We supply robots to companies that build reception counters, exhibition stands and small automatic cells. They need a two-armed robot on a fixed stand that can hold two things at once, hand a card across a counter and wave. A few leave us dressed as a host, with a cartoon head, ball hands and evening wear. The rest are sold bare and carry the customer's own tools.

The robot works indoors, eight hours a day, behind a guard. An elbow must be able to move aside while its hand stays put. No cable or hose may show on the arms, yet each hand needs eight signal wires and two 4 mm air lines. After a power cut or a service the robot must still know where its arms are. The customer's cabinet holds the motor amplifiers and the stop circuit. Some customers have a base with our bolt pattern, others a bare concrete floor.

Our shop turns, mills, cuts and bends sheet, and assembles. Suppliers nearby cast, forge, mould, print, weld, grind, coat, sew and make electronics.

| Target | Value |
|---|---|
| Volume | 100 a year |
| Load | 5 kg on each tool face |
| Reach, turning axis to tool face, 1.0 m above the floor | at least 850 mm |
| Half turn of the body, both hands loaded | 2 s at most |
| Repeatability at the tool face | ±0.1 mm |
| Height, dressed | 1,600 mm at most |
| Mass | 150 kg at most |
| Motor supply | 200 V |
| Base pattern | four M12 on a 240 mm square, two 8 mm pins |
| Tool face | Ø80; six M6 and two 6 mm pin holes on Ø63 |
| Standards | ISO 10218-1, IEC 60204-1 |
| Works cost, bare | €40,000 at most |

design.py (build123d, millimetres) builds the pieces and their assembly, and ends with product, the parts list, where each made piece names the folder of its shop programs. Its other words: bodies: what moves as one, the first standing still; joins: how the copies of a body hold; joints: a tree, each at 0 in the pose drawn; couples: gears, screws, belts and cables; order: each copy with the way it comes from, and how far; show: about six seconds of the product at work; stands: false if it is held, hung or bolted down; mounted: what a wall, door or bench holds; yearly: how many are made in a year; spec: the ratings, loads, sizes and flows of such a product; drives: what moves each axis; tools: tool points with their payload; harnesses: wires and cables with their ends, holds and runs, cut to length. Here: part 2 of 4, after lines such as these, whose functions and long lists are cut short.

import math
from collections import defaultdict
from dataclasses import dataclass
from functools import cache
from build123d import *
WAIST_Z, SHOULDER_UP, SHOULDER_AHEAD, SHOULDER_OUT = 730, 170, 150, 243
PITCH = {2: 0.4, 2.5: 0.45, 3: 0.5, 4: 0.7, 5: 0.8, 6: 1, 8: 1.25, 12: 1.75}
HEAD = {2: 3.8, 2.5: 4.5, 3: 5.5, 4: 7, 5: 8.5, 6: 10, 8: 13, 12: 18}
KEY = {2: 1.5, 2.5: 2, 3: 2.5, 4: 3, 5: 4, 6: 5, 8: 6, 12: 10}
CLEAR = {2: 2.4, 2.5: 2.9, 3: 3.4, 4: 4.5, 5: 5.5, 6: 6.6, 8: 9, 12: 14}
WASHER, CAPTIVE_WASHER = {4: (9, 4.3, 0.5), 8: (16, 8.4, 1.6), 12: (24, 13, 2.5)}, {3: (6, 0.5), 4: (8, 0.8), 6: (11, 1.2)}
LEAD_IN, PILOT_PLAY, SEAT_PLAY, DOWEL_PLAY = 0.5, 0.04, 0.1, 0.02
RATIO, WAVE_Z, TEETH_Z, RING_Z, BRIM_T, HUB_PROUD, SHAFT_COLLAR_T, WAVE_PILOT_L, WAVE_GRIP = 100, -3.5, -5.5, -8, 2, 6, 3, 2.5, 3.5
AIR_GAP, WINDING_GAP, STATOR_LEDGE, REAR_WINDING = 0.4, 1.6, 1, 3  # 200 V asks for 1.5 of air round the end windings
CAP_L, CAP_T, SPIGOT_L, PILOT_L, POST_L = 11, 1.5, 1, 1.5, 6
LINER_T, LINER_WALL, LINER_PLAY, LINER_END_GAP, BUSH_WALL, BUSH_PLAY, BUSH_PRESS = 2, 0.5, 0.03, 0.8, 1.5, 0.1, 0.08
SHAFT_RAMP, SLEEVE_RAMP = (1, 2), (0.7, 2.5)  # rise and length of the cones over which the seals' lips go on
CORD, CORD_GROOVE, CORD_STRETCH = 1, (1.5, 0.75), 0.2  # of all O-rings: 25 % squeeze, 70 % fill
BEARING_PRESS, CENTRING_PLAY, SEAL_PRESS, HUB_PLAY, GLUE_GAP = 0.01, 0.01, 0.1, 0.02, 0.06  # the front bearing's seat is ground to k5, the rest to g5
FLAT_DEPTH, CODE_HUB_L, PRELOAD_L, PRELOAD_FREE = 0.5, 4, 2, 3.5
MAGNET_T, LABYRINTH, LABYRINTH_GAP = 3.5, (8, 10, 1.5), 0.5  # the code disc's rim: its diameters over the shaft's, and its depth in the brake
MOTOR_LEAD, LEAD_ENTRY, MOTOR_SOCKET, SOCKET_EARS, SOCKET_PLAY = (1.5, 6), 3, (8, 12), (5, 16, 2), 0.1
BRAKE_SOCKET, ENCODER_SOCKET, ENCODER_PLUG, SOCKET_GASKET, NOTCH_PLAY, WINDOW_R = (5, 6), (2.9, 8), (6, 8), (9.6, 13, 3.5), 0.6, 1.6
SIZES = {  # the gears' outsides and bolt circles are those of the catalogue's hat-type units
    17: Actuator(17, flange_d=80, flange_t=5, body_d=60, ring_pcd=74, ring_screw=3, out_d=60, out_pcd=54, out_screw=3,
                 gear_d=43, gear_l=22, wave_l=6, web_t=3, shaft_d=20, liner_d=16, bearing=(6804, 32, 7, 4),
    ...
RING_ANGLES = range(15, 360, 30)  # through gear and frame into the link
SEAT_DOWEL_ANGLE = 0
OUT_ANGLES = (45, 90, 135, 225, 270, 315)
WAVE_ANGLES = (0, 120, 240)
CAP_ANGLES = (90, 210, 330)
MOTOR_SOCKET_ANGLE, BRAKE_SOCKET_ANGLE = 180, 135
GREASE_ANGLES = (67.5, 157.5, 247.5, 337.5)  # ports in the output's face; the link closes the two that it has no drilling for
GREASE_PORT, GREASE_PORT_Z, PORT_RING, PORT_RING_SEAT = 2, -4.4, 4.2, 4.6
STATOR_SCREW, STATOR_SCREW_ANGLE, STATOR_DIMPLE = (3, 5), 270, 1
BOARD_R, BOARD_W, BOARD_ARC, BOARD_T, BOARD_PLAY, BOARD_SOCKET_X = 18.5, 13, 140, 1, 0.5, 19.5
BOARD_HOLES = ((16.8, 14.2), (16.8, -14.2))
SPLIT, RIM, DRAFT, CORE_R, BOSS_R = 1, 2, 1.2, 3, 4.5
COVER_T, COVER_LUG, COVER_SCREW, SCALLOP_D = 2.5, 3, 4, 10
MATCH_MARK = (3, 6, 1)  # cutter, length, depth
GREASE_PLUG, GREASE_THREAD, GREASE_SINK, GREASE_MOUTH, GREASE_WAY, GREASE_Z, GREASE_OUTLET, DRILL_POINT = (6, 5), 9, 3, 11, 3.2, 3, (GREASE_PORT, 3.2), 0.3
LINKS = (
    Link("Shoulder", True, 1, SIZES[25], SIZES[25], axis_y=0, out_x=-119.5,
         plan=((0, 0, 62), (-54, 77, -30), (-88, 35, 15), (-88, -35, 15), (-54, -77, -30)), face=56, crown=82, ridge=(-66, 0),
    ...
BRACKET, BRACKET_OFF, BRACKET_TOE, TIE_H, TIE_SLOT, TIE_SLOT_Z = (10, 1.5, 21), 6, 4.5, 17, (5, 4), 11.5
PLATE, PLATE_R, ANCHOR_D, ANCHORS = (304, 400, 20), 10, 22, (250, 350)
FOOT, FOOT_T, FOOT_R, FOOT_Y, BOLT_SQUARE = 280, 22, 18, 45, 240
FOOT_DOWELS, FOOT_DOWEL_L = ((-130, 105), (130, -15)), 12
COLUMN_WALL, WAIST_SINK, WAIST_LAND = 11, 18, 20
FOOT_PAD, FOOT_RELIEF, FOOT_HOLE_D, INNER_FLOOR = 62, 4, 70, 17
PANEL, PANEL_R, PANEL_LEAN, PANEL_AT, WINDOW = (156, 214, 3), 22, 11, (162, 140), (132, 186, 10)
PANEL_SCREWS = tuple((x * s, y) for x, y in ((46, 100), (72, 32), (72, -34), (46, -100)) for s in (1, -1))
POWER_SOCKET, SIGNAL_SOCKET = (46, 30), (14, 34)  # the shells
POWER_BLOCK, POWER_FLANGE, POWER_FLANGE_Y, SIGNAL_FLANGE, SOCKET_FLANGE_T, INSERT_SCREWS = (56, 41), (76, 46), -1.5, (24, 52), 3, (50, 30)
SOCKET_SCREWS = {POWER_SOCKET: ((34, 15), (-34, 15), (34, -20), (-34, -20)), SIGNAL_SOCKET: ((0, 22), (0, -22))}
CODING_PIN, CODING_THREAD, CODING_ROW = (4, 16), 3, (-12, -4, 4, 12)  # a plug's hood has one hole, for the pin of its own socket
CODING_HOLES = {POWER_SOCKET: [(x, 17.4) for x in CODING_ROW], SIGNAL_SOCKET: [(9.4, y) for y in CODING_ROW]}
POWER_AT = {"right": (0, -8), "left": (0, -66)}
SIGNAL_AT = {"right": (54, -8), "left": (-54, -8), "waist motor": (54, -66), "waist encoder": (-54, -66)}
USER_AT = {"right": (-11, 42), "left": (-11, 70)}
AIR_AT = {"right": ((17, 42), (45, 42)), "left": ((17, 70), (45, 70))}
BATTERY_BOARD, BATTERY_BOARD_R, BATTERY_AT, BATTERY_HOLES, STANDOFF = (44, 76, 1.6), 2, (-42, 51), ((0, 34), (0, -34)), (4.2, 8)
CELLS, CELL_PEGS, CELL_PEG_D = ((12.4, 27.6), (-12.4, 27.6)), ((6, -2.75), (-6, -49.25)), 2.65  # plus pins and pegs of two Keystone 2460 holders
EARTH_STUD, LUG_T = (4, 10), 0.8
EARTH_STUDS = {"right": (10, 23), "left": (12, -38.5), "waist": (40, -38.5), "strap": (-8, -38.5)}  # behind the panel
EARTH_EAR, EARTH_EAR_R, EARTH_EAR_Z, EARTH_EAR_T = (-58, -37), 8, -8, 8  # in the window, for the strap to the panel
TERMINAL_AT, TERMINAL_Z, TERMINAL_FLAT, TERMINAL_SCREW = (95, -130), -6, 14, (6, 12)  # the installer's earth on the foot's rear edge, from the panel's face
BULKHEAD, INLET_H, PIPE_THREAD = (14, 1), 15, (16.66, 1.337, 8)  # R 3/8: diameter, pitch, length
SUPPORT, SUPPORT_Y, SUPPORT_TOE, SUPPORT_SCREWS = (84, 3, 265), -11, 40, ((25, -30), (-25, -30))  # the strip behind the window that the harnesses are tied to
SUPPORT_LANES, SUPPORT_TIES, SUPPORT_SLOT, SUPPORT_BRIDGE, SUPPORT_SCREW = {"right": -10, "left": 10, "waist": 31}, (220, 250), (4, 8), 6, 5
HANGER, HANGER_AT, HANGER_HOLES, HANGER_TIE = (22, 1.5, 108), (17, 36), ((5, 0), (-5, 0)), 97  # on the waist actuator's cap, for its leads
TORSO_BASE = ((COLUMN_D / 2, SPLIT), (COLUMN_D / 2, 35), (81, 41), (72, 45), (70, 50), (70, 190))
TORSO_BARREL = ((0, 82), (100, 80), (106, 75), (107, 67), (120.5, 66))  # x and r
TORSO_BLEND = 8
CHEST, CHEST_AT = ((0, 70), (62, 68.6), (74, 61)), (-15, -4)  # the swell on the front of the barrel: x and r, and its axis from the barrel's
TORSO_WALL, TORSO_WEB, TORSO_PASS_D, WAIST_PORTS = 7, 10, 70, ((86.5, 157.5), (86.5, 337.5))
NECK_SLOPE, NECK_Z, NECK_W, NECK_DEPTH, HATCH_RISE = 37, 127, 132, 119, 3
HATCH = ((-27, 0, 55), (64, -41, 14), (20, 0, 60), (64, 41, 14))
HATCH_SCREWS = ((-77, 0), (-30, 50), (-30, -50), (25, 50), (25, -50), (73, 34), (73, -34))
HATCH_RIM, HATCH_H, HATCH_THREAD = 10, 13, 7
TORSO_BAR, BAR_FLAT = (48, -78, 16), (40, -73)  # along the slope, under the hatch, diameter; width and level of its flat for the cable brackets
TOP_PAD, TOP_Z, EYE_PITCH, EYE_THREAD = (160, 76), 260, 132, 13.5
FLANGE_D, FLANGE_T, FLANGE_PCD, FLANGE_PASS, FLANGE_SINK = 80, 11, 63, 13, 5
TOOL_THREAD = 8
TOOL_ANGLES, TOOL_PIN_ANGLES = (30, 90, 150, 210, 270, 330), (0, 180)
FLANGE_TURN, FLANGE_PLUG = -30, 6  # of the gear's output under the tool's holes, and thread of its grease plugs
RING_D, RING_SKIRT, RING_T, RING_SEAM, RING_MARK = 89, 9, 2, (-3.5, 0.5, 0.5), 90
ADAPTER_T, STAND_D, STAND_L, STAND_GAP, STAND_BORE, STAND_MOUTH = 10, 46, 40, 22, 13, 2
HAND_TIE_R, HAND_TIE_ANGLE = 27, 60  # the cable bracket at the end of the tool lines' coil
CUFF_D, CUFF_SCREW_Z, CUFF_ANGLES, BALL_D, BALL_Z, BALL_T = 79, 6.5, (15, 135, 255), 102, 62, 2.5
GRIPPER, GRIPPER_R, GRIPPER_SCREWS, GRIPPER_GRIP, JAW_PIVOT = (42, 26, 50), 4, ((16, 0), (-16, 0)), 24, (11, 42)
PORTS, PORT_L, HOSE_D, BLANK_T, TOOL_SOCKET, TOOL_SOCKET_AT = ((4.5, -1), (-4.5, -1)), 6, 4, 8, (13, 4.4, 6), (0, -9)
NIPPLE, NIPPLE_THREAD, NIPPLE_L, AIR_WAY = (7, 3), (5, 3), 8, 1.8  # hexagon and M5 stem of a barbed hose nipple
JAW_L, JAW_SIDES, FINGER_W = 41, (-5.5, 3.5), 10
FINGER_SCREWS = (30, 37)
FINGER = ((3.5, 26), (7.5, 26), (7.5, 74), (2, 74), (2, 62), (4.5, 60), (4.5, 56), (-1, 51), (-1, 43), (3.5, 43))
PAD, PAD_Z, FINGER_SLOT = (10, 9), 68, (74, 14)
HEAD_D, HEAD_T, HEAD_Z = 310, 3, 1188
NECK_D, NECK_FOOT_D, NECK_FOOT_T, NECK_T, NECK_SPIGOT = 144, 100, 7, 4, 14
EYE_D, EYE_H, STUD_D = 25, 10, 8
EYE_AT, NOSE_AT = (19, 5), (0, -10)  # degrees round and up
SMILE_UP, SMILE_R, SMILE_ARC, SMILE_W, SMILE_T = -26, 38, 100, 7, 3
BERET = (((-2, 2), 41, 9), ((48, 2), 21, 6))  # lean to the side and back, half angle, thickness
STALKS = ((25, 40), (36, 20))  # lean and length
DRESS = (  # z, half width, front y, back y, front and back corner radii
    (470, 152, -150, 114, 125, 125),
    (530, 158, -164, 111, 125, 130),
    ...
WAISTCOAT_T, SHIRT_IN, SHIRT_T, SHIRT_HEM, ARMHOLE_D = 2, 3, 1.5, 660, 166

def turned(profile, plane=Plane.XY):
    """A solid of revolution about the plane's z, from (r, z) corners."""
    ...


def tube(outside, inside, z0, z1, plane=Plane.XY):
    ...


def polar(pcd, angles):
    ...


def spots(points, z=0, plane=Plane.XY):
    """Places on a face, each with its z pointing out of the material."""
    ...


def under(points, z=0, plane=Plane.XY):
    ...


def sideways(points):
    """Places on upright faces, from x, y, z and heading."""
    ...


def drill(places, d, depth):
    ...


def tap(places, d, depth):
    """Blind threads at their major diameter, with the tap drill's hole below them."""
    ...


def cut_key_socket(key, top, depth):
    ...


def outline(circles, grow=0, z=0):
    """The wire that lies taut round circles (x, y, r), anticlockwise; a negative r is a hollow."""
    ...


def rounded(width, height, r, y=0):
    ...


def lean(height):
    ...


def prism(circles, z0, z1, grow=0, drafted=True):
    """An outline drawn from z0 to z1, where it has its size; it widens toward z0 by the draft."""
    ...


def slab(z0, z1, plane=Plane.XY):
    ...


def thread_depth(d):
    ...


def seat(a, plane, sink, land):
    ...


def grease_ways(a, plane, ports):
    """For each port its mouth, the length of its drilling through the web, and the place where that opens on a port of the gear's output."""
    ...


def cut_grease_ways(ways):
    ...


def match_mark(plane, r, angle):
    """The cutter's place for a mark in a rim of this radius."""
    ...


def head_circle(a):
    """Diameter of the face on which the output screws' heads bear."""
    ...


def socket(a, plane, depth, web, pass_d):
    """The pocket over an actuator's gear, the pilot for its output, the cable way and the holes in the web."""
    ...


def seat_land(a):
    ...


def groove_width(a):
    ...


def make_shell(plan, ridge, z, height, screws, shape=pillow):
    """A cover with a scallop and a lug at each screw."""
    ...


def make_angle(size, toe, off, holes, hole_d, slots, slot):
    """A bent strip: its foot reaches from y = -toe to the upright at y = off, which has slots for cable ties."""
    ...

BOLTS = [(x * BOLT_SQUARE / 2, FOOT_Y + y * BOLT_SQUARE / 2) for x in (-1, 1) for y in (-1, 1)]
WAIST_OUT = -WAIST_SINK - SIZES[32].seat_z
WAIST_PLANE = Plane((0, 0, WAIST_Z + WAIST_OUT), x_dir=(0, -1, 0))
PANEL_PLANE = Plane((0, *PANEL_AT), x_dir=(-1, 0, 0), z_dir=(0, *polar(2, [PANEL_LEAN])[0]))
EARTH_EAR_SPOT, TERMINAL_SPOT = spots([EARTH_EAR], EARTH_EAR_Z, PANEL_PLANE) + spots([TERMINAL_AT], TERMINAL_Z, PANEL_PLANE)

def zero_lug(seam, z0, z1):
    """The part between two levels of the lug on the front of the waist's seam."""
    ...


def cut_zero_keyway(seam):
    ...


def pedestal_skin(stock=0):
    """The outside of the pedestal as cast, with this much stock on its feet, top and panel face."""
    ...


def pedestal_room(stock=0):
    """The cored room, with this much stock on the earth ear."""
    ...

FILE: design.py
def make_pedestal():
    with BuildPart() as part:
        add(pedestal_skin())
        add(pedestal_room(), mode=Mode.SUBTRACT)
        add(tube(FOOT_HOLE_D, 0, 0, 2 * FOOT_T, Plane((0, FOOT_Y, 0))), mode=Mode.SUBTRACT)
        seat(SIZES[32], WAIST_PLANE, WAIST_SINK, WAIST_LAND + 2)
        drill(spots(BOLTS, FOOT_T), CLEAR[12], FOOT_T)
        drill(under(FOOT_DOWELS, FOOT_RELIEF), 8 + DOWEL_PLAY, FOOT_DOWEL_L)
        drill(spots(SUPPORT_SCREWS, INNER_FLOOR), CLEAR[SUPPORT_SCREW], INNER_FLOOR)
        drill([EARTH_EAR_SPOT], 4, EARTH_EAR_T)
        with BuildSketch(Plane(TERMINAL_SPOT)):
            SlotCenterPoint((0, TERMINAL_FLAT / 2), (0, 0), TERMINAL_FLAT)
        extrude(amount=-TERMINAL_Z, mode=Mode.SUBTRACT)
        tap([TERMINAL_SPOT], TERMINAL_SCREW[0], thread_depth(TERMINAL_SCREW[0]))
        cut_zero_keyway(WAIST_Z)
        tap(spots(PANEL_SCREWS, 0, PANEL_PLANE), 4, 7)
    return part.part


SUPPORT_SLOTS = [(x + s * (SUPPORT_BRIDGE + SUPPORT_SLOT[0]) / 2, z) for x in SUPPORT_LANES.values() for s in (1, -1) for z in SUPPORT_TIES]
HANGER_SLOTS = [(s * (SUPPORT_BRIDGE + SUPPORT_SLOT[0]) / 2, HANGER_TIE) for s in (1, -1)]
HANGER_PLACE = under([HANGER_AT], SIZES[32].rear_z)[0] * Rot(0, 0, 90)


def make_cable_support():
    return make_angle(SUPPORT, SUPPORT_TOE, SUPPORT_Y, SUPPORT_SCREWS, SUPPORT_SCREW, SUPPORT_SLOTS, SUPPORT_SLOT)


def make_lead_hanger():
    return make_angle(HANGER, BRACKET_TOE, BRACKET_OFF, HANGER_HOLES, CLEAR[3], HANGER_SLOTS, SUPPORT_SLOT)


def socket_screws(size, at=(0, 0)):
    return [(at[0] + x, at[1] + y) for x, y in SOCKET_SCREWS[size]]


def cut_out(size):
    return POWER_BLOCK if size is POWER_SOCKET else size


PANEL_SOCKETS = [(size, at) for size, places in ((POWER_SOCKET, POWER_AT), (SIGNAL_SOCKET, SIGNAL_AT)) for at in places.values()]
BULKHEADS = [*USER_AT.values(), *AIR_AT["right"], *AIR_AT["left"]]
STANDOFFS = [(BATTERY_AT[0] + x, BATTERY_AT[1] + y) for x, y in BATTERY_HOLES]


def make_connector_panel():
    with BuildPart() as part:
        with BuildSketch():
            RectangleRounded(*PANEL[:2], PANEL_R)
            with Locations(*PANEL_SCREWS):
                Circle(CLEAR[4] / 2, mode=Mode.SUBTRACT)
            with Locations(*BULKHEADS):
                Circle(BULKHEAD[0] / 2, mode=Mode.SUBTRACT)
            for size, at in PANEL_SOCKETS:
                with Locations(at):
                    RectangleRounded(*cut_out(size), 2, mode=Mode.SUBTRACT)
                with Locations(*socket_screws(size, at)):
                    Circle((CLEAR[3] if size is POWER_SOCKET else 3) / 2, mode=Mode.SUBTRACT)
        extrude(amount=PANEL[2])
        drill(spots(STANDOFFS, PANEL[2]), STANDOFF[0], PANEL[2])
        drill(spots(EARTH_STUDS.values(), PANEL[2]), EARTH_STUD[0], PANEL[2])
    return part.part


def make_panel_socket(size):
    """z = 0 is the panel's face. A power socket's tapped flange lies behind the panel, and four screws hold its insert."""
    (w, h), t = size, SOCKET_FLANGE_T
    with BuildPart() as part:
        if size is POWER_SOCKET:
            add(prism(rounded(*POWER_FLANGE, 3, POWER_FLANGE_Y), -PANEL[2] - t, -PANEL[2], drafted=False))
            add(prism(rounded(*POWER_BLOCK, 2), -PANEL[2], t, -0.3, drafted=False))
            with Locations((0, 0, t)), GridLocations(*INSERT_SCREWS, 2, 2):
                add(make_screw(2.5, t))
            drill(spots(socket_screws(size), -PANEL[2]), 3, t)
        else:
            add(prism(rounded(*SIGNAL_FLANGE, 3), 0, t, drafted=False))
            drill(spots(socket_screws(size), t), CLEAR[3], t)
        with BuildSketch(Plane.XY.offset(-14)):
            RectangleRounded(w - 0.6, h - 0.6, 2)
        extrude(amount=32)
        with BuildSketch(Plane.XY.offset(18)):
            RectangleRounded(w - 4, h - 4, 1)
        extrude(amount=-12, mode=Mode.SUBTRACT)
        drill(spots(CODING_HOLES[size], t), CODING_THREAD, t)
    return part.part


def make_coding_pin():
    """It stands higher than the shell, so that it stops a wrong or turned plug before any contact meets."""
    d, length = CODING_PIN
    with BuildPart() as part:
        add([tube(d, 0, 0, length), tube(CODING_THREAD, 0, LEAD_IN - SOCKET_FLANGE_T, 0)])
        chamfer(part.edges().sort_by(Axis.Z)[-1], LEAD_IN)
        cut_key_socket(KEY[2], length, 2)
    return part.part


def make_user_socket():
    with BuildPart() as part:
        add(turned([(0, -12), (BULKHEAD[0] / 2, -12), (BULKHEAD[0] / 2, 0), (9.5, 0), (9.5, 2.5), (7, 2.5), (7, 11), (5.5, 11), (5.5, 3), (0, 3)]))
    return part.part


def make_air_inlet():
    """Bulkhead union: Rc (PT) 3/8 outside, and a push-in mouth for 4 mm hose inside."""
    with BuildPart() as part:
        with BuildSketch():
            RegularPolygon(10.5, 6, major_radius=False)
        extrude(amount=INLET_H)
        add(tube(BULKHEAD[0], 0, -12, 0))
        drill([Pos(0, 0, INLET_H)], PIPE_THREAD[0], PIPE_THREAD[2] + 2)
        drill([Pos(0, 0, INLET_H)], 2.5, INLET_H + 12)
        drill(under([(0, 0)], -12), HOSE_D, PORT_L)
    return part.part


def make_inlet_plug():
    with BuildPart() as part:
        add(tube(PIPE_THREAD[0], 0, -PIPE_THREAD[2], 2))
        cut_key_socket(8, 2, 5)
    return part.part


def make_battery_board():
    with BuildPart() as part:
        with BuildSketch():
            RectangleRounded(*BATTERY_BOARD[:2], BATTERY_BOARD_R)
            with Locations(*BATTERY_HOLES):
                Circle(1.6, mode=Mode.SUBTRACT)
            with Locations(*CELLS), Locations(*CELL_PEGS):
                Circle(CELL_PEG_D / 2, mode=Mode.SUBTRACT)
        extrude(amount=BATTERY_BOARD[2])
    return part.part


# ================================================================ torso
TORSO_PLANE = Plane.XY.offset(WAIST_OUT)
SLOPE_Y, SLOPE_Z = polar(2, [NECK_SLOPE])[0]
HATCH_PLANE = Plane((0, 0, NECK_Z), x_dir=(0, -SLOPE_Y, SLOPE_Z), z_dir=(0, SLOPE_Z, SLOPE_Y))
TORSO_BRACKETS = [HATCH_PLANE.location * Pos(TORSO_BAR[0], 0, BAR_FLAT[1]) * Rot(0, 0, turn) * Pos(0, BAR_FLAT[0] / 4) for turn in (180, 0)]
EYES = [(s * EYE_PITCH / 2, -SHOULDER_AHEAD) for s in (1, -1)]
TORSO_EARTH = HATCH_PLANE.location * Pos(TORSO_BAR[0], 0, BAR_FLAT[1])
TORSO_ENDS = [Plane((s * TORSO_BARREL[-1][0], -SHOULDER_AHEAD, SHOULDER_UP), x_dir=(0, 1, 0), z_dir=(s, 0, 0)) for s in (1, -1)]
TORSO_MARKS = [match_mark(end, TORSO_BARREL[-1][1], 90 * end.z_dir.X) for end in TORSO_ENDS]
WAIST_GREASE = grease_ways(SIZES[32], TORSO_PLANE, WAIST_PORTS)


def lift_plane(s):
    return Plane((s * (SHOULDER_OUT + LINKS[0].out_x), -SHOULDER_AHEAD, SHOULDER_UP), x_dir=HATCH_PLANE.x_dir, z_dir=(s, 0, 0))


def neck(inset, column_profile):
    """The leaning neck and the round column under it, whose back and front fall away from the middle for draft."""
    w, front, back = NECK_W / 2 - inset, inset - NECK_DEPTH, -HATCH_RISE - inset
    across = Plane(HATCH_PLANE.origin, x_dir=HATCH_PLANE.y_dir, z_dir=HATCH_PLANE.x_dir)
    with BuildPart() as part:
        with BuildSketch(across.offset(-20 + 2 * inset)) as section:
            Polygon((0, front), (w, front + lean(w)), (w, 9), (-w, 9), (-w, front + lean(w)), align=None)
            fillet([v for v in section.vertices() if abs(v.X) > 1 and v.Y < 0], 24 - inset)
        extrude(amount=166 - 2 * inset)
        add(turned(column_profile, Plane((0, 0, 0), x_dir=(0, -1, 0))))
        with BuildSketch(across):
            Polygon((0, back), (100, back - lean(100)), (100, 200), (-100, 200), (-100, back - lean(100)), align=None)
        extrude(amount=200, both=True, mode=Mode.SUBTRACT)
    return part.part


def barrel(profile):
    axis = Plane((0, -SHOULDER_AHEAD, SHOULDER_UP), x_dir=(0, SLOPE_Y, -SLOPE_Z), z_dir=(1, 0, 0))
    half = [(r, x) for x, r in profile] + [(0, profile[-1][0])]
    return turned([(r, -x) for r, x in half[:0:-1]] + half, axis)


def torso_skin():
    stem, shoulders = neck(0, [(0, SPLIT), *TORSO_BASE, (0, TORSO_BASE[-1][1])]), barrel(TORSO_BARREL)
    with BuildPart() as part:
        add([stem, shoulders])
        fillet(new_edges(stem, shoulders, combined=part.part), TORSO_BLEND)
        add(barrel(CHEST).moved(Pos(0, *CHEST_AT)))
        add(prism(HATCH, -HATCH_RISE - 3, 0, 0.5).moved(HATCH_PLANE.location))
        add(zero_lug(0, SPLIT, NECK_Z))
        for z, grow in ((TOP_Z - 24, 8), (TOP_Z, 0)):
            with BuildSketch(Plane((0, -SHOULDER_AHEAD, z))):
                Ellipse(TOP_PAD[0] / 2 + grow, TOP_PAD[1] / 2 + grow)
        loft(ruled=True)
    return part.part


def torso_room(past=1):
    floor, r = WAIST_OUT + TORSO_WEB + 2, TORSO_BASE[-1][0] - TORSO_WALL - 2
    land = SHOULDER_OUT + LINKS[0].out_x + SIZES[25].seat_z - seat_land(SIZES[25])
    with BuildPart() as part:
        add(neck(TORSO_WALL, [(0, floor), (r, floor), (r, 190), (0, 190)]) & slab(floor, 400))
        add(barrel(((0, TORSO_BARREL[0][1] - TORSO_WALL), (land - 8, TORSO_BARREL[1][1] - TORSO_WALL), (land, 62))))
        add(barrel([(max(x - TORSO_WALL, 0), r - TORSO_WALL) for x, r in CHEST]).moved(Pos(0, *CHEST_AT)))
        add(prism(HATCH, -20, past, -HATCH_RIM, False).moved(HATCH_PLANE.location))
        for at in polar(SIZES[32].out_pcd, OUT_ANGLES[:3]):  # ways past the rim for the rear waist screws
            add(tube(HEAD[SIZES[32].out_screw] + 3, 0, floor, NECK_Z, Plane(at)) & slab(-200, -1, HATCH_PLANE))
        along, depth, d = TORSO_BAR
        add(tube(d, 0, -NECK_W, NECK_W, Plane(HATCH_PLANE.from_local_coords((along, 0, depth)), z_dir=(1, 0, 0))), mode=Mode.SUBTRACT)
    return part.part


def lift_sink():
    return TORSO_BARREL[-1][0] - SHOULDER_OUT - LINKS[0].out_x - SIZES[25].seat_z


def make_torso():
    waist = SIZES[32]
    with BuildPart() as part:
        add(torso_skin())
        add(torso_room(), mode=Mode.SUBTRACT)
        socket(waist, TORSO_PLANE, WAIST_OUT - SPLIT, TORSO_WEB, TORSO_PASS_D)
        add(tube(head_circle(waist), 0, TORSO_WEB, TORSO_WEB + groove_width(waist), TORSO_PLANE), mode=Mode.SUBTRACT)
        for s in (1, -1):
            seat(SIZES[25], lift_plane(s), lift_sink(), seat_land(SIZES[25]) + 2)
        tap(spots(HATCH_SCREWS, 0, HATCH_PLANE), COVER_SCREW, HATCH_THREAD)
        with BuildSketch(HATCH_PLANE.offset(BAR_FLAT[1])):
            with Locations((TORSO_BAR[0], 0)):
                Rectangle(TORSO_BAR[2], BAR_FLAT[0])
        extrude(amount=TORSO_BAR[2], mode=Mode.SUBTRACT)
        tap([*TORSO_BRACKETS, TORSO_EARTH], 3, 6)
        tap(spots(EYES, TOP_Z), 8, EYE_THREAD)  # the lifting eyes' threads, which carry the neck
        cut_grease_ways(WAIST_GREASE)
        drill(TORSO_MARKS, *MATCH_MARK[:2])
        cut_zero_keyway(0)
    return part.part


def make_torso_cover():
    plan = tuple((x - HATCH[0][0], y, r) for x, y, r in HATCH)
    return make_shell(plan, plan[2][:2], 0, HATCH_H, [(x - HATCH[0][0], y) for x, y in HATCH_SCREWS])


# ================================================================ actuators
def spigot_d(a):
    return a.out_d + 1


def frame_outside(a):
    """From the gear's end to the brake's."""
    front, body, spigot = -a.gear_l, (a.body_d - SEAT_PLAY) / 2, (spigot_d(a) - CENTRING_PLAY) / 2
    return [(a.hub_d / 2, a.nose_z), (a.hub_d / 2, front + SPIGOT_L), (spigot, front + SPIGOT_L), (spigot, front), (a.flange_d / 2, front),
            (a.flange_d / 2, a.seat_z), (body, a.seat_z), (body, a.frame_z + LEAD_IN), (body - LEAD_IN, a.frame_z)]


def frame_inside(a):
    """From the brake's end to the gear's: the stator's seat, the rear bearing's, the land that holds the seal and parts the outer rings, the front bearing's."""
    stator, bearing, land = a.stator_d / 2, (a.bearing_d - BEARING_PRESS) / 2, a.oil_seal[0] / 2
    rear, front = a.hub_z + a.bearing_w, a.nose_z - a.bearing_w
    return [(stator + 0.3, a.frame_z), (stator, a.frame_z + 0.3), (stator, a.hub_z), (bearing + 0.3, a.hub_z), (bearing, a.hub_z + 0.3), (bearing, rear), (land, rear),
            (land, front - 0.3), (land + 0.3, front), (bearing, front), (bearing, a.nose_z - LEAD_IN), (bearing + LEAD_IN, a.nose_z)]


def stator_screw_spot(a, d):
    """On this diameter, the radial set screw whose tip clocks the bonded stator in a dimple."""
    return sideways([(*polar(d, [STATOR_SCREW_ANGLE])[0], (a.hub_z + a.stack_z) / 2, STATOR_SCREW_ANGLE)])[0]


def cut_ring_groove(bore, z):
    """For an O-ring of this bore, which seals against a face at z. It is stretched over the inner wall, and so stays put while the joint is closed."""
    width, depth = CORD_GROOVE
    add(tube(bore + CORD_STRETCH + 2 * width, bore + CORD_STRETCH, z - depth, z), mode=Mode.SUBTRACT)


def make_frame(a):
    with BuildPart() as part:
        add(turned(frame_outside(a) + frame_inside(a)))
        add(tube(a.stator_d - 2 * STATOR_LEDGE, a.hub_d, a.hub_z, a.web_z), mode=Mode.SUBTRACT)  # room for the end windings
        cut_ring_groove(a.brim_ring, -a.gear_l)
        drill(spots(polar(a.ring_pcd, RING_ANGLES), -a.gear_l), CLEAR[a.ring_screw], a.flange_t)
        drill(spots(polar(a.ring_pcd, a.gear_angles), -a.gear_l), a.ring_screw, a.flange_t)
        drill(spots(polar(a.ring_pcd, [SEAT_DOWEL_ANGLE]), -a.gear_l), a.dowel[0] - DOWEL_PLAY, a.flange_t)
        tap(under(polar(a.cap_pcd, CAP_ANGLES), a.frame_z), a.small_screw, thread_depth(a.small_screw) + 2)
        drill([stator_screw_spot(a, a.body_d)], STATOR_SCREW[0], a.body_d - a.stator_d)
    return part.part


def shaft_outside(a):
    """From the wave generator's pilot over the collar and the front bearing's press seat to the sliding seat of all that follows."""
    pilot, seat_r, tail = (a.wave_bore - CENTRING_PLAY) / 2, (a.shaft_d + BEARING_PRESS) / 2, (a.shaft_d - CENTRING_PLAY) / 2
    back, tip, shoulder, seat_end = a.collar_z - SHAFT_COLLAR_T, a.collar_z + WAVE_PILOT_L, a.shaft_d / 2 + 1.2, a.nose_z - a.bearing_w
    return [(pilot - 0.3, tip), (pilot, tip - 0.3), (pilot, a.collar_z), (a.collar_d / 2, a.collar_z), (a.collar_d / 2, back), (shoulder, back),
            (shoulder, a.nose_z), (seat_r, a.nose_z), (seat_r, seat_end), (tail, seat_end - 0.3), (tail, a.tail_z + SHAFT_RAMP[1]), (tail - SHAFT_RAMP[0], a.tail_z)]


def shaft_inside(a):
    """From the mouth, which clears the liner's sleeve, to the tail."""
    mouth, floor = (a.sleeve_d + 1) / 2, a.collar_z - 0.8
    return [(mouth, a.collar_z + WAVE_PILOT_L), (mouth, floor), (a.shaft_bore / 2, floor), (a.shaft_bore / 2, a.tail_z)]


def snap_groove(a):
    """Diameter and the two walls."""
    return a.snap_ring[0], a.code_z - a.snap_ring[1], a.code_z + 0.1


def make_shaft(a):
    """One flat drives the rotor, the brake's hub and the code disc, and keeps the disc's zero on the magnets. The oil seal's track is hardened and ground."""
    with BuildPart() as part:
        add(turned(shaft_outside(a) + shaft_inside(a)[::-1]))
        add(tube(a.shaft_d + 1, *snap_groove(a)), mode=Mode.SUBTRACT)
        with Locations((0, a.shaft_d / 2 - FLAT_DEPTH, a.flat_z)):
            Box(a.shaft_d, 2, a.flat_z - a.tail_z, align=(Align.CENTER, Align.MIN, Align.MAX), mode=Mode.SUBTRACT)
        drill(spots(polar(a.wave_pcd, WAVE_ANGLES), a.collar_z), a.small_screw, SHAFT_COLLAR_T)
    return part.part


def add_flat(a, z0, z1):
    """The flat in the bore of a hub."""
    add(tube(a.shaft_d + 1, 0, z0, z1) & slab(-a.shaft_d, FLAT_DEPTH - (a.shaft_d + HUB_PLAY) / 2, Plane.XZ))


def make_liner(a):
    """Stock tube, bonded in its flange and borne by the bush in the cap. It turns with the output, and keeps the harness off the motor shaft."""
    with BuildPart() as part:
        add(tube(a.liner_d, a.liner_bore, a.liner_end, -LINER_T))
    return part.part


def liner_flange_outside(a):
    """From the sleeve's ramp over the seal's track to the pilot."""
    sleeve, pilot, (rise, length) = a.sleeve_d / 2, (a.liner_flange_d - LINER_PLAY) / 2, SLEEVE_RAMP
    return [(sleeve - rise, a.collar_z), (sleeve, a.collar_z + length), (sleeve, -LINER_T), (pilot, -LINER_T), (pilot, 0)]


def bell_mouth(a, z, way):
    """The rounded end of the cable way, in a face at z that looks this way along the axis."""
    r = a.liner_bore / 2
    return [(r, z - way * 1.2), (r + 0.35, z - way * 0.35), (r + 1.2, z)]


def liner_flange_inside(a):
    seat_r = (a.liner_d + GLUE_GAP) / 2
    return [(seat_r, a.collar_z), (seat_r, -LINER_T), (a.liner_bore / 2, -LINER_T), *bell_mouth(a, 0, 1)]


def make_liner_flange(a):
    """Closes the gear: it is piloted and bonded in the output, on an O-ring, and the driven link backs it. The inner seal runs on its hardened and ground sleeve."""
    with BuildPart() as part:
        add(turned(liner_flange_outside(a) + liner_flange_inside(a)[::-1]))
    return part.part


def bush_outside(a):
    seat_r, collar = (a.bush_d + BUSH_PRESS) / 2, a.bush_d / 2 + 1
    return [(seat_r - 0.3, a.floor_z), (seat_r, a.floor_z - LEAD_IN), (seat_r, a.rear_z), (collar, a.rear_z), (collar, a.rear_z - BUSH_WALL)]


def bush_inside(a):
    r = (a.liner_d + BUSH_PLAY + BUSH_PRESS) / 2  # the press closes the bore to its running play
    return [(r + LEAD_IN, a.floor_z), (r, a.floor_z - LEAD_IN), (r, a.rear_z), (a.liner_bore / 2, a.rear_z), *bell_mouth(a, a.rear_z - BUSH_WALL, -1)]


def make_liner_bush(a):
    """Bears the liner's far end, hides its edge from the harness, and shuts the encoder's room off from the cables' grease."""
    with BuildPart() as part:
        add(turned(bush_outside(a) + bush_inside(a)[::-1]))
    return part.part


def socket_places(a, z=0):
    """The motor's, the brake's and the encoder's sockets, each with its x outward."""
    radii = {MOTOR_SOCKET_ANGLE: a.stator_d / 2 - 2, BRAKE_SOCKET_ANGLE: a.stator_d / 2 - 3, 0: a.board_x + BOARD_SOCKET_X}
    return [Rot(0, 0, angle) * Pos(r, 0, z) for angle, r in radii.items()]


def cap_windows(a):
    """Place, size and floor of the pockets for the motor's socket, its ears and the brake's socket, which are walled off from the encoder, and of the encoder's window."""
    motor, brake, encoder = socket_places(a)
    ears = a.brake_z - SPIGOT_L - SOCKET_EARS[2] - SOCKET_PLAY
    windows = ((motor, MOTOR_SOCKET, SOCKET_PLAY, a.rear_z), (motor, SOCKET_EARS, SOCKET_PLAY, ears),
               (brake, BRAKE_SOCKET, NOTCH_PLAY, a.rear_z), (encoder, ENCODER_PLUG, NOTCH_PLAY, a.rear_z))
    return [(place, (size[0] + 2 * play, size[1] + 2 * play), floor) for place, size, play, floor in windows]


def lead_notch(a):
    """In the brake's rim, outside its magnet, for the motor's leads."""
    return tuple((x + NOTCH_PLAY - a.lead_r - 8, y, r) for x, y, r in rounded(16, MOTOR_LEAD[1] + 2 * NOTCH_PLAY, 1))


def cap_outside(a):
    return [(a.body_d / 2 - 0.4, z) for z in (a.brake_z, a.rear_z)]


def cap_inside(a):
    """From the pilot on the brake over the code disc's room to the seat of the bush."""
    pilot, room, seat_r, step_z = (a.stator_d + PILOT_PLAY) / 2, a.magnet_d / 2 + 0.7, a.bush_d / 2, a.brake_z - SPIGOT_L - 0.05
    return [(pilot + 0.3, a.brake_z), (pilot, a.brake_z - 0.3), (pilot, step_z), (room, step_z), (room, a.floor_z), (seat_r, a.floor_z),
            (seat_r, a.rear_z + 0.3), (seat_r + 0.3, a.rear_z)]


def hanger_holes(a):
    return [HANGER_PLACE * Pos(*at) for at in HANGER_HOLES] if a is SIZES[32] else []

def board_outline(grow=0):
    with BuildSketch(mode=Mode.PRIVATE) as sketch:
        with BuildLine(mode=Mode.PRIVATE):
            arc = CenterArc((0, 0), BOARD_R, -BOARD_ARC / 2, BOARD_ARC)
        SlotArc(arc, BOARD_W + 2 * grow)
    return sketch.sketch


def make_cap(a):
    """Closes the encoder's room against the brake's back, and traps the motor's socket there."""
    with BuildPart() as part:
        add(turned(cap_outside(a) + cap_inside(a)[::-1]))
        extrude(board_outline(BOARD_PLAY).moved(Pos(a.board_x, 0, a.rear_z + CAP_T)), CAP_L, dir=(0, 0, 1), mode=Mode.SUBTRACT)
        for place, size, floor in cap_windows(a):
            add(prism(rounded(*size, WINDOW_R), floor, a.brake_z, drafted=False).moved(place), mode=Mode.SUBTRACT)
        drill(spots(polar(a.cap_pcd, CAP_ANGLES), a.brake_z), CLEAR[a.small_screw], CAP_L)
        for place in hanger_holes(a):
            tap([place], 3, 6)
    return part.part


def make_encoder_board():
    with BuildPart() as part:
        extrude(board_outline(), BOARD_T, dir=(0, 0, 1))
        drill(spots(BOARD_HOLES, BOARD_T), 2.2, BOARD_T)
    return part.part


def make_socket_gasket():
    """Self-adhesive foam on the board. It hugs the encoder's socket, and the cap squeezes it round the window."""
    with BuildPart() as part:
        with BuildSketch():
            RectangleRounded(*SOCKET_GASKET[:2], WINDOW_R)
            Rectangle(*ENCODER_SOCKET, mode=Mode.SUBTRACT)
        extrude(amount=SOCKET_GASKET[2])
    return part.part


def make_motor_socket():
    """A receptacle with two ears, which stands on the brake's back; its contacts are crimped on the motor's leads, and latch in it."""
    a = SIZES[17]
    with BuildPart() as part:
        for size, height in ((MOTOR_SOCKET, CAP_L - SPIGOT_L), (SOCKET_EARS[:2], SOCKET_EARS[2])):
            with BuildSketch():
                RectangleRounded(*size, WINDOW_R)
            extrude(amount=-height)
        with BuildSketch(Plane((a.lead_r - socket_places(a)[0].position.length, 0, 0))):
            Rectangle(*MOTOR_LEAD, align=(Align.MIN, Align.CENTER))
        extrude(amount=-LEAD_ENTRY, mode=Mode.SUBTRACT)
    return part.part


def rollers(a, play=0):
    """The ring that the crossed rollers sweep."""
    r, z, half = a.out_d / 2, (RING_Z + BRIM_T - a.gear_l) / 2 - 1.5, a.ring_screw - 0.5 + play
    return turned([(r - half, z), (r, z - half), (r + half, z), (r, z + half)])


def make_output_bearing(a):
    with BuildPart() as part:
        add(tube(a.flange_d, a.out_d + 0.4, BRIM_T - a.gear_l, RING_Z))
        add(rollers(a))
        drill(spots(polar(a.ring_pcd, (*RING_ANGLES, *a.gear_angles))), CLEAR[a.ring_screw], a.gear_l)
    return part.part


def make_flexspline(a):
    # the gear set is drawn round, without its teeth and lip seal
    r, z, top = a.gear_d / 2, -a.gear_l, BRIM_T - a.gear_l
    with BuildPart() as part:
        add(turned([(a.flange_d / 2, z), (a.flange_d / 2, top), (r, top), (r, TEETH_Z), (r - 0.6, TEETH_Z), (r - 0.6, top - 0.6), (spigot_d(a) / 2, top - 0.6), (spigot_d(a) / 2, z)]))
        drill(spots(polar(a.ring_pcd, (*RING_ANGLES, *a.gear_angles))), CLEAR[a.ring_screw], a.gear_l)
    return part.part


def make_circular_spline(a):
    """Its grease ports are drilled under the liner flange's O-ring into the room before the teeth, and each has an O-ring of its own."""
    # these four rings come fitted in the gear, and are drawn as part of it, pressed flat
    r, bore, recess, floor, back = (a.out_d - PILOT_PLAY) / 2, a.gear_d / 2 + 0.1, a.liner_flange_d / 2, -LINER_T - 0.05, BRIM_T + 1 - a.gear_l
    ports = polar(a.out_pcd, GREASE_ANGLES)
    with BuildPart() as part:
        add(turned([(recess, -0.3), (recess + 0.3, 0), (r - 0.3, 0), (r, -0.3), (r, back), (bore, back), (bore, floor), (recess, floor)]))
        cut_ring_groove(a.flange_ring, -LINER_T)
        add(rollers(a, 0.05), mode=Mode.SUBTRACT)
        drill(spots(polar(a.out_pcd, OUT_ANGLES)), a.out_screw, thread_depth(a.out_screw) + 2)
        drill(spots(polar(a.out_pcd, [a.dowel_angle])), a.out_screw - DOWEL_PLAY, 1.5 * a.out_screw)
        add([tube(PORT_RING_SEAT, PORT_RING, -CORD_GROOVE[1], 0).moved(place) for place in spots(ports)], mode=Mode.SUBTRACT)
        drill(spots(ports), GREASE_PORT, GREASE_PORT - GREASE_PORT_Z)
        drill(sideways([(*at, GREASE_PORT_Z, angle) for at, angle in zip(ports, GREASE_ANGLES)]), GREASE_PORT - 0.2, a.out_pcd / 4)
    return part.part


def make_wave_generator(a):
    holes = spots(polar(a.wave_pcd, WAVE_ANGLES), WAVE_Z)
    with BuildPart() as part:
        add(tube(a.collar_d + 3, a.wave_bore, a.collar_z, WAVE_Z))
        add(tube(a.gear_d - 1.4, a.collar_d + 1, TEETH_Z - a.wave_l, TEETH_Z))
        drill(holes, CLEAR[a.small_screw], a.wave_l)
        drill(holes, HEAD[a.small_screw] + 0.4, a.wave_l - WAVE_GRIP)
    return part.part


def make_bearing_ring(a, outer):
    # the balls are drawn as a rib of the outer ring that runs in the inner ring's groove
    split, low, high = a.shaft_d + (a.bearing_d - a.shaft_d) / 3, a.bearing_w / 3, 2 * a.bearing_w / 3
    with BuildPart() as part:
        add(tube(*((a.bearing_d, split + 0.1) if outer else (split, a.shaft_d)), 0, a.bearing_w))
        chamfer(part.edges().filter_by(GeomType.CIRCLE).group_by(SortBy.RADIUS)[-outer], 0.3)
        if outer:
            add(tube(split + 1, split - 1.5, low, high))
        else:
            add(tube(split + 1, split - 1.6, low - 0.05, high + 0.05), mode=Mode.SUBTRACT)
    return part.part


def make_oil_seal(shaft_d, outside, w):
    """Its open side, at z = w, faces the grease."""
    # the lip rubs on the shaft; it is drawn just clear of it
    r, lip = (outside + SEAL_PRESS) / 2, shaft_d / 2 + 0.04
    with BuildPart() as part:
        add(turned([(r, 0), (r, w), (r - 0.8, w), (r - 0.8, 1.2), (lip + 1.5, 1.2), (lip + 0.9, w - 0.6), (lip, w - 0.6), (lip, w - 1.2), (lip + 0.8, 0.4), (r - 0.8, 0.2), (r - 0.8, 0)]))
    return part.part


def make_stator(a):
    """Its end windings are moulded to size in epoxy."""
    # the four leads lie side by side in a flat sleeve up to their socket; they are drawn stiff
    r, bore, front, rear = (a.stator_d - GLUE_GAP) / 2, a.rotor_d / 2 + AIR_GAP, a.web_z - WINDING_GAP, a.stack_z - REAR_WINDING
    inner, outer = a.rotor_d / 2 + WINDING_GAP, a.stator_d / 2 - STATOR_LEDGE - WINDING_GAP
    with BuildPart() as part:
        add(turned([(bore, a.hub_z), (r - LEAD_IN, a.hub_z), (r, a.hub_z - LEAD_IN), (r, a.stack_z), (bore, a.stack_z)]))
        add(tube(2 * outer, 2 * inner, rear, front))
        with BuildSketch(Plane((-a.lead_r, 0, a.stack_z))):
            Rectangle(*MOTOR_LEAD, align=(Align.MAX, Align.CENTER))
        extrude(amount=a.brake_z - SPIGOT_L - LEAD_ENTRY - a.stack_z)
        drill([stator_screw_spot(a, 2 * r)], STATOR_SCREW[0] + 0.1, STATOR_DIMPLE)
    return part.part


def make_rotor(a):
    """The yoke with its magnets; the wave washer lies in its face, and bears on the rear bearing's inner ring."""
    r, bore, hub, face, floor, end = a.rotor_d / 2, (a.shaft_d + HUB_PLAY) / 2, a.shaft_d / 2 + 2.5, a.hub_z - 0.6, a.hub_z - PRELOAD_L, a.frame_z + 3
    with BuildPart() as part:
        add(turned([(bore, floor), (hub, floor), (hub, face), (r, face), (r, end + 1.5), (hub, end + 1.5), (hub, end), (bore, end)]))
        add_flat(a, end, a.flat_z - 1)
    return part.part


def board_posts(a):
    return [(x + a.board_x, y) for x, y in BOARD_HOLES]


def labyrinth(a, gap=0):
    """The code disc's rim; with a gap, the groove in the brake's back in which it runs."""
    inside, outside, depth = LABYRINTH
    return tube(a.shaft_d + outside + 2 * gap, a.shaft_d + inside - 2 * gap, a.code_z, a.brake_z + depth + gap)


def make_brake(a):
    """Side plate, armature and field core, with the cap's pilot, the posts of the encoder board and the coil's socket."""
    with BuildPart() as part:
        add(tube(a.body_d - 0.5, a.shaft_d + 5, a.brake_z, a.frame_z))
        add(tube(a.stator_d - GLUE_GAP, a.stator_d - 2 * STATOR_LEDGE, a.frame_z, a.frame_z + SPIGOT_L))
        add(tube(a.stator_d - GLUE_GAP, a.magnet_d + 2 * LABYRINTH_GAP, a.brake_z - SPIGOT_L, a.brake_z))
        add(tube(a.lining_d + 1, 0, a.frame_z - 4.6, a.frame_z - 2.4), mode=Mode.SUBTRACT)
        add(labyrinth(a, LABYRINTH_GAP), mode=Mode.SUBTRACT)
        with BuildSketch(Plane.XY.offset(a.brake_z)):
            with Locations(*board_posts(a)):
                Circle(1.8)
        extrude(amount=-POST_L)
        drill(under(board_posts(a), a.board_z), 2, POST_L)
        drill(spots(polar(a.cap_pcd, CAP_ANGLES), a.frame_z), CLEAR[a.small_screw], a.brake_l)
        with BuildSketch(Plane(socket_places(a, a.brake_z)[1])):
            Rectangle(*BRAKE_SOCKET)
        extrude(amount=-CAP_L)
        add(prism(lead_notch(a), a.brake_z - SPIGOT_L, a.frame_z + SPIGOT_L, drafted=False), mode=Mode.SUBTRACT)
    return part.part


def make_brake_disc(a):
    bore, hub = a.hub_bore, (a.code_z + CODE_HUB_L, a.frame_z + 3)
    with BuildPart() as part:
        add(tube(a.shaft_d + 4, bore, *hub))
        add(tube(a.lining_d, bore, a.frame_z - 4.5, a.frame_z - 2.5))
        add_flat(a, *hub)
    return part.part


def make_preload_spring(a):
    # the wave spring is drawn as the ring that it fills
    with BuildPart() as part:
        add(tube(a.shaft_d + 4, a.shaft_d + 0.2, 0, PRELOAD_L))
    return part.part


def make_code_disc(a):
    """A two-pole magnet ring on an aluminium hub, whose rim keeps the lining's dust in the brake. The snap ring lies inside the magnet."""
    bore, hub = a.hub_bore, (a.code_z, a.code_z + CODE_HUB_L)
    with BuildPart() as part:
        add(tube(a.shaft_d + 4, bore, *hub))
        add(tube(a.magnet_d, bore, a.code_z, a.brake_z - LABYRINTH_GAP))
        add(tube(a.magnet_d, a.shaft_d + 6, a.code_z - MAGNET_T, a.code_z))
        add(labyrinth(a))
        add_flat(a, *hub)
    return part.part


def make_snap_ring(a):
    groove, t, width = a.snap_ring
    with BuildPart() as part:
        add(tube(groove + 2 * width, groove, -t, 0))
        Box(3, groove, 2 * t, align=(Align.CENTER, Align.MIN, Align.CENTER), mode=Mode.SUBTRACT)
    return part.part


# ================================================================ hands
FLANGE_OUTPUT = Plane.XY.rotated((0, 0, FLANGE_TURN))
FLANGE_GREASE = spots(polar(SIZES[17].out_pcd, GREASE_ANGLES[1::2]), 0, FLANGE_OUTPUT)
HAND_BRACKET = Rot(0, 0, HAND_TIE_ANGLE - 90) * Pos(0, HAND_TIE_R, ADAPTER_T)


def make_tool_flange():
    a, r = SIZES[17], FLANGE_D / 2
    with BuildPart() as part:
        add(turned([(FLANGE_PASS / 2, -LEAD_IN), (FLANGE_PASS / 2 + LEAD_IN, 0), (r - LEAD_IN, 0), (r, -LEAD_IN), (r, LEAD_IN - FLANGE_T - PILOT_L), (r - LEAD_IN, -FLANGE_T - PILOT_L),
                    (FLANGE_PASS / 2, -FLANGE_T - PILOT_L)]))
        socket(a, FLANGE_OUTPUT.offset(-FLANGE_T), PILOT_L, FLANGE_T, FLANGE_PASS)
        chamfer(part.edges().filter_by(GeomType.CIRCLE).sort_by_distance((0, 0, -FLANGE_T))[0], (a.liner_bore - FLANGE_PASS) / 2)
        drill(spots(polar(a.out_pcd, OUT_ANGLES), 0, FLANGE_OUTPUT), HEAD[a.out_screw] + 0.5, FLANGE_SINK)
        tap(FLANGE_GREASE, GREASE_PLUG[0], FLANGE_PLUG)
        drill(FLANGE_GREASE, GREASE_PORT, FLANGE_T)
        drill(spots(polar(FLANGE_PCD, TOOL_ANGLES)), 6, TOOL_THREAD)
        drill(spots(polar(FLANGE_PCD, TOOL_ANGLES)), 6 - PITCH[6], FLANGE_T + PILOT_L)
        drill(spots(polar(FLANGE_PCD, TOOL_PIN_ANGLES)), 6 - DOWEL_PLAY, 6)
    return part.part


def cuff_spots(r):
    return [Rot(0, 0, angle) * Pos(r, 0, CUFF_SCREW_Z) * Rot(0, 90, 0) for angle in CUFF_ANGLES]


def ring_outside():
    ring, spigot, stand = RING_D / 2, CUFF_D / 2 - BALL_T - 0.1, STAND_D / 2
    return [(stand - LEAD_IN, STAND_L), (stand, STAND_L - LEAD_IN), (stand, ADAPTER_T), (spigot - LEAD_IN, ADAPTER_T), (spigot, ADAPTER_T - LEAD_IN), (spigot, RING_T),
            (ring - LEAD_IN, RING_T), (ring, RING_T - LEAD_IN), (ring, LEAD_IN - RING_SKIRT), (ring - LEAD_IN, -RING_SKIRT)]


def ring_inside():
    r = (FLANGE_D + 2 * PILOT_PLAY) / 2
    return [(r + LEAD_IN, -RING_SKIRT), (r, LEAD_IN - RING_SKIRT), (r, 0), (STAND_BORE / 2 + LEAD_IN, 0), (STAND_BORE / 2, LEAD_IN), (STAND_BORE / 2, STAND_L)]


def ring_mark():
    return match_mark(Plane.XY.offset(RING_T), RING_D / 2, RING_MARK)


def make_wrist_ring():
    """The gold ring over the tool flange, with the spigot for the hand ball and two posts for a gripper; the tool lines coil once round the posts, and are plugged between them."""
    z, width, depth = RING_SEAM
    with BuildPart() as part:
        add(turned(ring_outside() + ring_inside()))
        add(tube(RING_D + 1, RING_D - 2 * depth, z - width / 2, z + width / 2), mode=Mode.SUBTRACT)
        with BuildSketch(Plane.XY.offset(ADAPTER_T)):
            Rectangle(STAND_GAP, STAND_D + 1)
            with GridLocations(0, GRIPPER[1] + STAND_D, 1, 2):
                Rectangle(STAND_D, STAND_D)
        extrude(amount=STAND_L, mode=Mode.SUBTRACT)
        chamfer(part.edges().filter_by(GeomType.CIRCLE).sort_by_distance((0, 0, ADAPTER_T))[0], STAND_MOUTH)
        tap([HAND_BRACKET], 3, 6)
        drill([ring_mark()], MATCH_MARK[0], RING_T + RING_SKIRT)
        drill(spots(polar(FLANGE_PCD, TOOL_ANGLES), ADAPTER_T), CLEAR[6], ADAPTER_T)
        drill(spots(polar(FLANGE_PCD, TOOL_PIN_ANGLES[1:]), ADAPTER_T), 6.1, ADAPTER_T)
        drill(under(GRIPPER_SCREWS), CLEAR[4], STAND_L)
        drill(under(GRIPPER_SCREWS), HEAD[4] + 0.5, STAND_L - GRIPPER_GRIP)
        tap(cuff_spots(ring_outside()[4][0]), 3, 7)
    return part.part


def make_hand_ball(slotted):
    r, cuff = BALL_D / 2, CUFF_D / 2
    with BuildPart() as part:
        for inset, mode in ((0, Mode.ADD), (BALL_T, Mode.SUBTRACT)):
            with BuildSketch(Plane.XZ.rotated((0, 0, 60))) as section:
                with Locations((0, BALL_Z)):
                    Circle(r - inset)
                with Locations((0, RING_T)):
                    Rectangle(2 * (cuff - inset), BALL_Z, align=(Align.CENTER, Align.MIN))
                split(bisect_by=Plane.YZ)
                fillet(section.vertices().sort_by_distance((cuff, BALL_Z / 2))[0], 3 + inset)
            revolve(mode=mode)
        drill(cuff_spots(cuff + 1), CLEAR[3], 2 * BALL_T)
        if slotted:
            with BuildSketch(Plane.XY.offset(BALL_Z)):
                RectangleRounded(*FINGER_SLOT, 2)
            extrude(amount=r, mode=Mode.SUBTRACT)
    return part.part


def make_gripper():
    """Angular air gripper, 20 bore, with two M5 ports in its foot."""
    (w, t, h), (x, z) = GRIPPER, JAW_PIVOT
    with BuildPart() as part:
        with BuildSketch():
            RectangleRounded(w, t, GRIPPER_R)
        extrude(amount=h)
        with Locations((0, 0, h)):
            Box(w, FINGER_W + 0.2, 2 * (h - z + 8), mode=Mode.SUBTRACT)
        with Locations((x, 0, z), (-x, 0, z)):
            Cylinder(2, t - 2, rotation=(90, 0, 0))
        drill(under(GRIPPER_SCREWS), 4, 9)
        tap(under(PORTS), NIPPLE_THREAD[0], NIPPLE_THREAD[1] + 1)
    return part.part


def make_blanking_plate():
    """Takes the gripper's place in the plain hand, and blanks its hoses in two blind ports."""
    with BuildPart() as part:
        with BuildSketch():
            RectangleRounded(*GRIPPER[:2], GRIPPER_R)
        extrude(amount=BLANK_T)
        drill(under(GRIPPER_SCREWS), 4, BLANK_T)
        tap(under(PORTS), NIPPLE_THREAD[0], NIPPLE_THREAD[1] + 1)
    return part.part


def make_hose_nipple():
    """The hose is pushed over a barb inside the sleeve, which grips it."""
    with BuildPart() as part:
        with BuildSketch():
            RegularPolygon(NIPPLE[0] / 2, 6, major_radius=False, rotation=30)
        extrude(amount=NIPPLE[1])
        add(tube(NIPPLE_THREAD[0], 0, -NIPPLE_THREAD[1], 0))
        add(tube(HOSE_D + 1.5, 0, NIPPLE[1], NIPPLE_L))
        drill([Pos(0, 0, NIPPLE_L)], AIR_WAY, NIPPLE_L + NIPPLE_THREAD[1])
    return part.part


def make_tool_socket():
    """An empty wire-to-wire housing, which shrouds the spare cores' plug until a tool needs them."""
    with BuildPart() as part:
        Box(*TOOL_SOCKET, align=(Align.CENTER, Align.CENTER, Align.MIN))
    return part.part


def finger_spots(x):
    return [Pos(x, 0, z) * Rot(0, 90, 0) for z in FINGER_SCREWS]


def make_jaw():
    inner, outer = JAW_SIDES
    with BuildPart() as part:
        with BuildSketch(Plane.XZ):
            Polygon((inner, 0), (outer, 0), (outer, JAW_L), (inner, JAW_L), align=None)
            Circle(-inner)
            Circle(2.03, mode=Mode.SUBTRACT)
        extrude(amount=FINGER_W / 2, both=True)
        drill(finger_spots(outer), 3, outer - inner)
    return part.part


def make_finger():
    with BuildPart() as part:
        with BuildSketch(Plane.XZ) as side:
            Polygon(*FINGER, align=None)
            fillet([side.vertices().sort_by_distance(FINGER[k])[0] for k in (5, 6, 9)], 1.6)
        extrude(amount=FINGER_W / 2, both=True)
        drill(finger_spots(FINGER[1][0]), CLEAR[3], 5)
    return part.part


def make_finger_pad():
    with BuildPart() as part:
        add(tube(PAD[0], 0, 0, PAD[1]))
        fillet(part.edges().sort_by(Axis.Z)[-1], 1.5)
    return part.part


# ================================================================ head and dress
TORSO_TOP = PLATE[2] + WAIST_Z + TOP_Z
NECK_TOP = HEAD_Z - math.sqrt(HEAD_D**2 - NECK_D**2) / 2


def make_neck():
    """Stands on the torso's top pad. A spanner reaches its bolts from the side, so that it comes off with the head."""
    r, foot, top = NECK_D / 2, NECK_FOOT_D / 2, NECK_TOP - TORSO_TOP
    with BuildPart() as part:
        with BuildSketch():
            Ellipse(TOP_PAD[0] / 2, foot + 2)
        extrude(amount=NECK_FOOT_T)
        add(turned([(foot, NECK_FOOT_T), (foot, 15), (r, 27), (r, top), (r - NECK_T, top - 2), (r - NECK_T, 29), (foot - NECK_T, 17), (foot - NECK_T, NECK_FOOT_T)]))
        holes = [(x, 0) for x, _ in EYES]
        drill(spots(holes, NECK_FOOT_T), CLEAR[8], NECK_FOOT_T)
        drill(spots(holes, top), WASHER[8][0] + 1, top - NECK_FOOT_T)
    return part.part


def on_head(round_by, up_by):
    """A place on the head's surface, from its centre, with z outward and y up."""
    return Rot(0, 0, round_by) * Rot(90 - up_by, 0, 0) * Pos(0, 0, HEAD_D / 2)


STUDS = [on_head(EYE_AT[0], EYE_AT[1]), on_head(-EYE_AT[0], EYE_AT[1]), on_head(*NOSE_AT)]


def head_form(inset):
    """The ball and the spigot that sits in the neck, this far inside their faces."""
    end, r = NECK_TOP - HEAD_Z - NECK_SPIGOT, NECK_D / 2 - NECK_T - 0.3
    with BuildPart() as part:
        with BuildSketch(Plane.YZ) as section:
            Polygon((0, end - 8), (r, end), (r, 0), (-r, 0), (-r, end), align=None)
            fillet(section.vertices().group_by(Axis.Y)[1], 8)
            Circle(HEAD_D / 2)
            if inset:
                offset(amount=-inset)
            split(bisect_by=Plane.YZ)
        revolve()
    return part.part


def make_head():
    with BuildPart() as part:
        add(head_form(0))
        add(head_form(HEAD_T), mode=Mode.SUBTRACT)
        drill([place * Pos(0, 0, 1) for place in STUDS], STUD_D + 0.3, 3 * HEAD_T)
    return part.part


def make_stud():
    """An eye or the nose."""
    with BuildPart() as part:
        with BuildSketch(Plane.XZ):
            with BuildLine():
                Polyline((0, EYE_H), (0, -4), (STUD_D / 2 - LEAD_IN, -4), (STUD_D / 2, LEAD_IN - 4), (STUD_D / 2, 0), (EYE_D / 2, -0.4))
                TangentArc((0, EYE_H), (EYE_D / 2, -0.4), tangent=(1, 0))
            make_face()
        revolve()
    return part.part


def make_smile():
    """Its back follows the head."""
    with BuildPart() as part:
        with BuildSketch():
            with BuildLine(mode=Mode.PRIVATE):
                arc = CenterArc((0, SMILE_R), SMILE_R, -90 - SMILE_ARC / 2, SMILE_ARC)
            SlotArc(arc, SMILE_W)
        extrude(amount=12, both=True)
        with Locations((0, 0, -HEAD_D / 2)):
            Sphere(HEAD_D / 2 + SMILE_T, rotation=(90, 0, 0), mode=Mode.INTERSECT)
            Sphere(HEAD_D / 2, rotation=(90, 0, 0), mode=Mode.SUBTRACT)
    return part.part


def make_beret():
    r = HEAD_D / 2
    with BuildPart() as part:
        for (aside, back), half, t in BERET:
            with BuildPart(mode=Mode.PRIVATE) as lobe:
                Sphere(r + t, arc_size1=90 - half, rotation=(0, 0, 90), align=None)
                fillet(lobe.faces().filter_by(Plane.XY).sort_by(Axis.Z)[0].edges(), 1.5)
            add(lobe.part.moved(Rot(back, aside, 0)))
        for aside, length in STALKS:
            add(turned([(0, r - 5), (9, r - 5), (8, r + 14), (5, r + length - 3), (3, r + length), (0, r + length)], Plane(Rot(0, aside, 0))))
        Sphere(r, rotation=(0, 0, 180), mode=Mode.SUBTRACT)
    return part.part


@cache
def dress_form(inset):
    """The figure that the clothes make, this far inside the waistcoat's face."""
    sections = []
    for k, (z, w, front, back, fr, br) in enumerate(DRESS):
        corners = ((w - fr, front + fr, fr), (w - br, back - br, br), (br - w, back - br, br), (fr - w, front + fr, fr))
        sections.append(outline(corners, -inset, z - inset * min(max(k - 8, 0) / 3, 1)))
    return Solid.make_loft(sections)


def front_y(z):
    (z0, _, y0, *_), (z1, _, y1, *_) = next(pair for pair in zip(DRESS, DRESS[1:]) if pair[1][0] >= z)
    return y0 + (y1 - y0) * (z - z0) / (z1 - z0), math.degrees(math.atan2(y0 - y1, z1 - z0))


def cut_armholes():
    add(tube(ARMHOLE_D, 0, -200, 200, Plane((0, -SHOULDER_AHEAD, TORSO_TOP - TOP_Z + SHOULDER_UP), z_dir=(1, 0, 0))), mode=Mode.SUBTRACT)
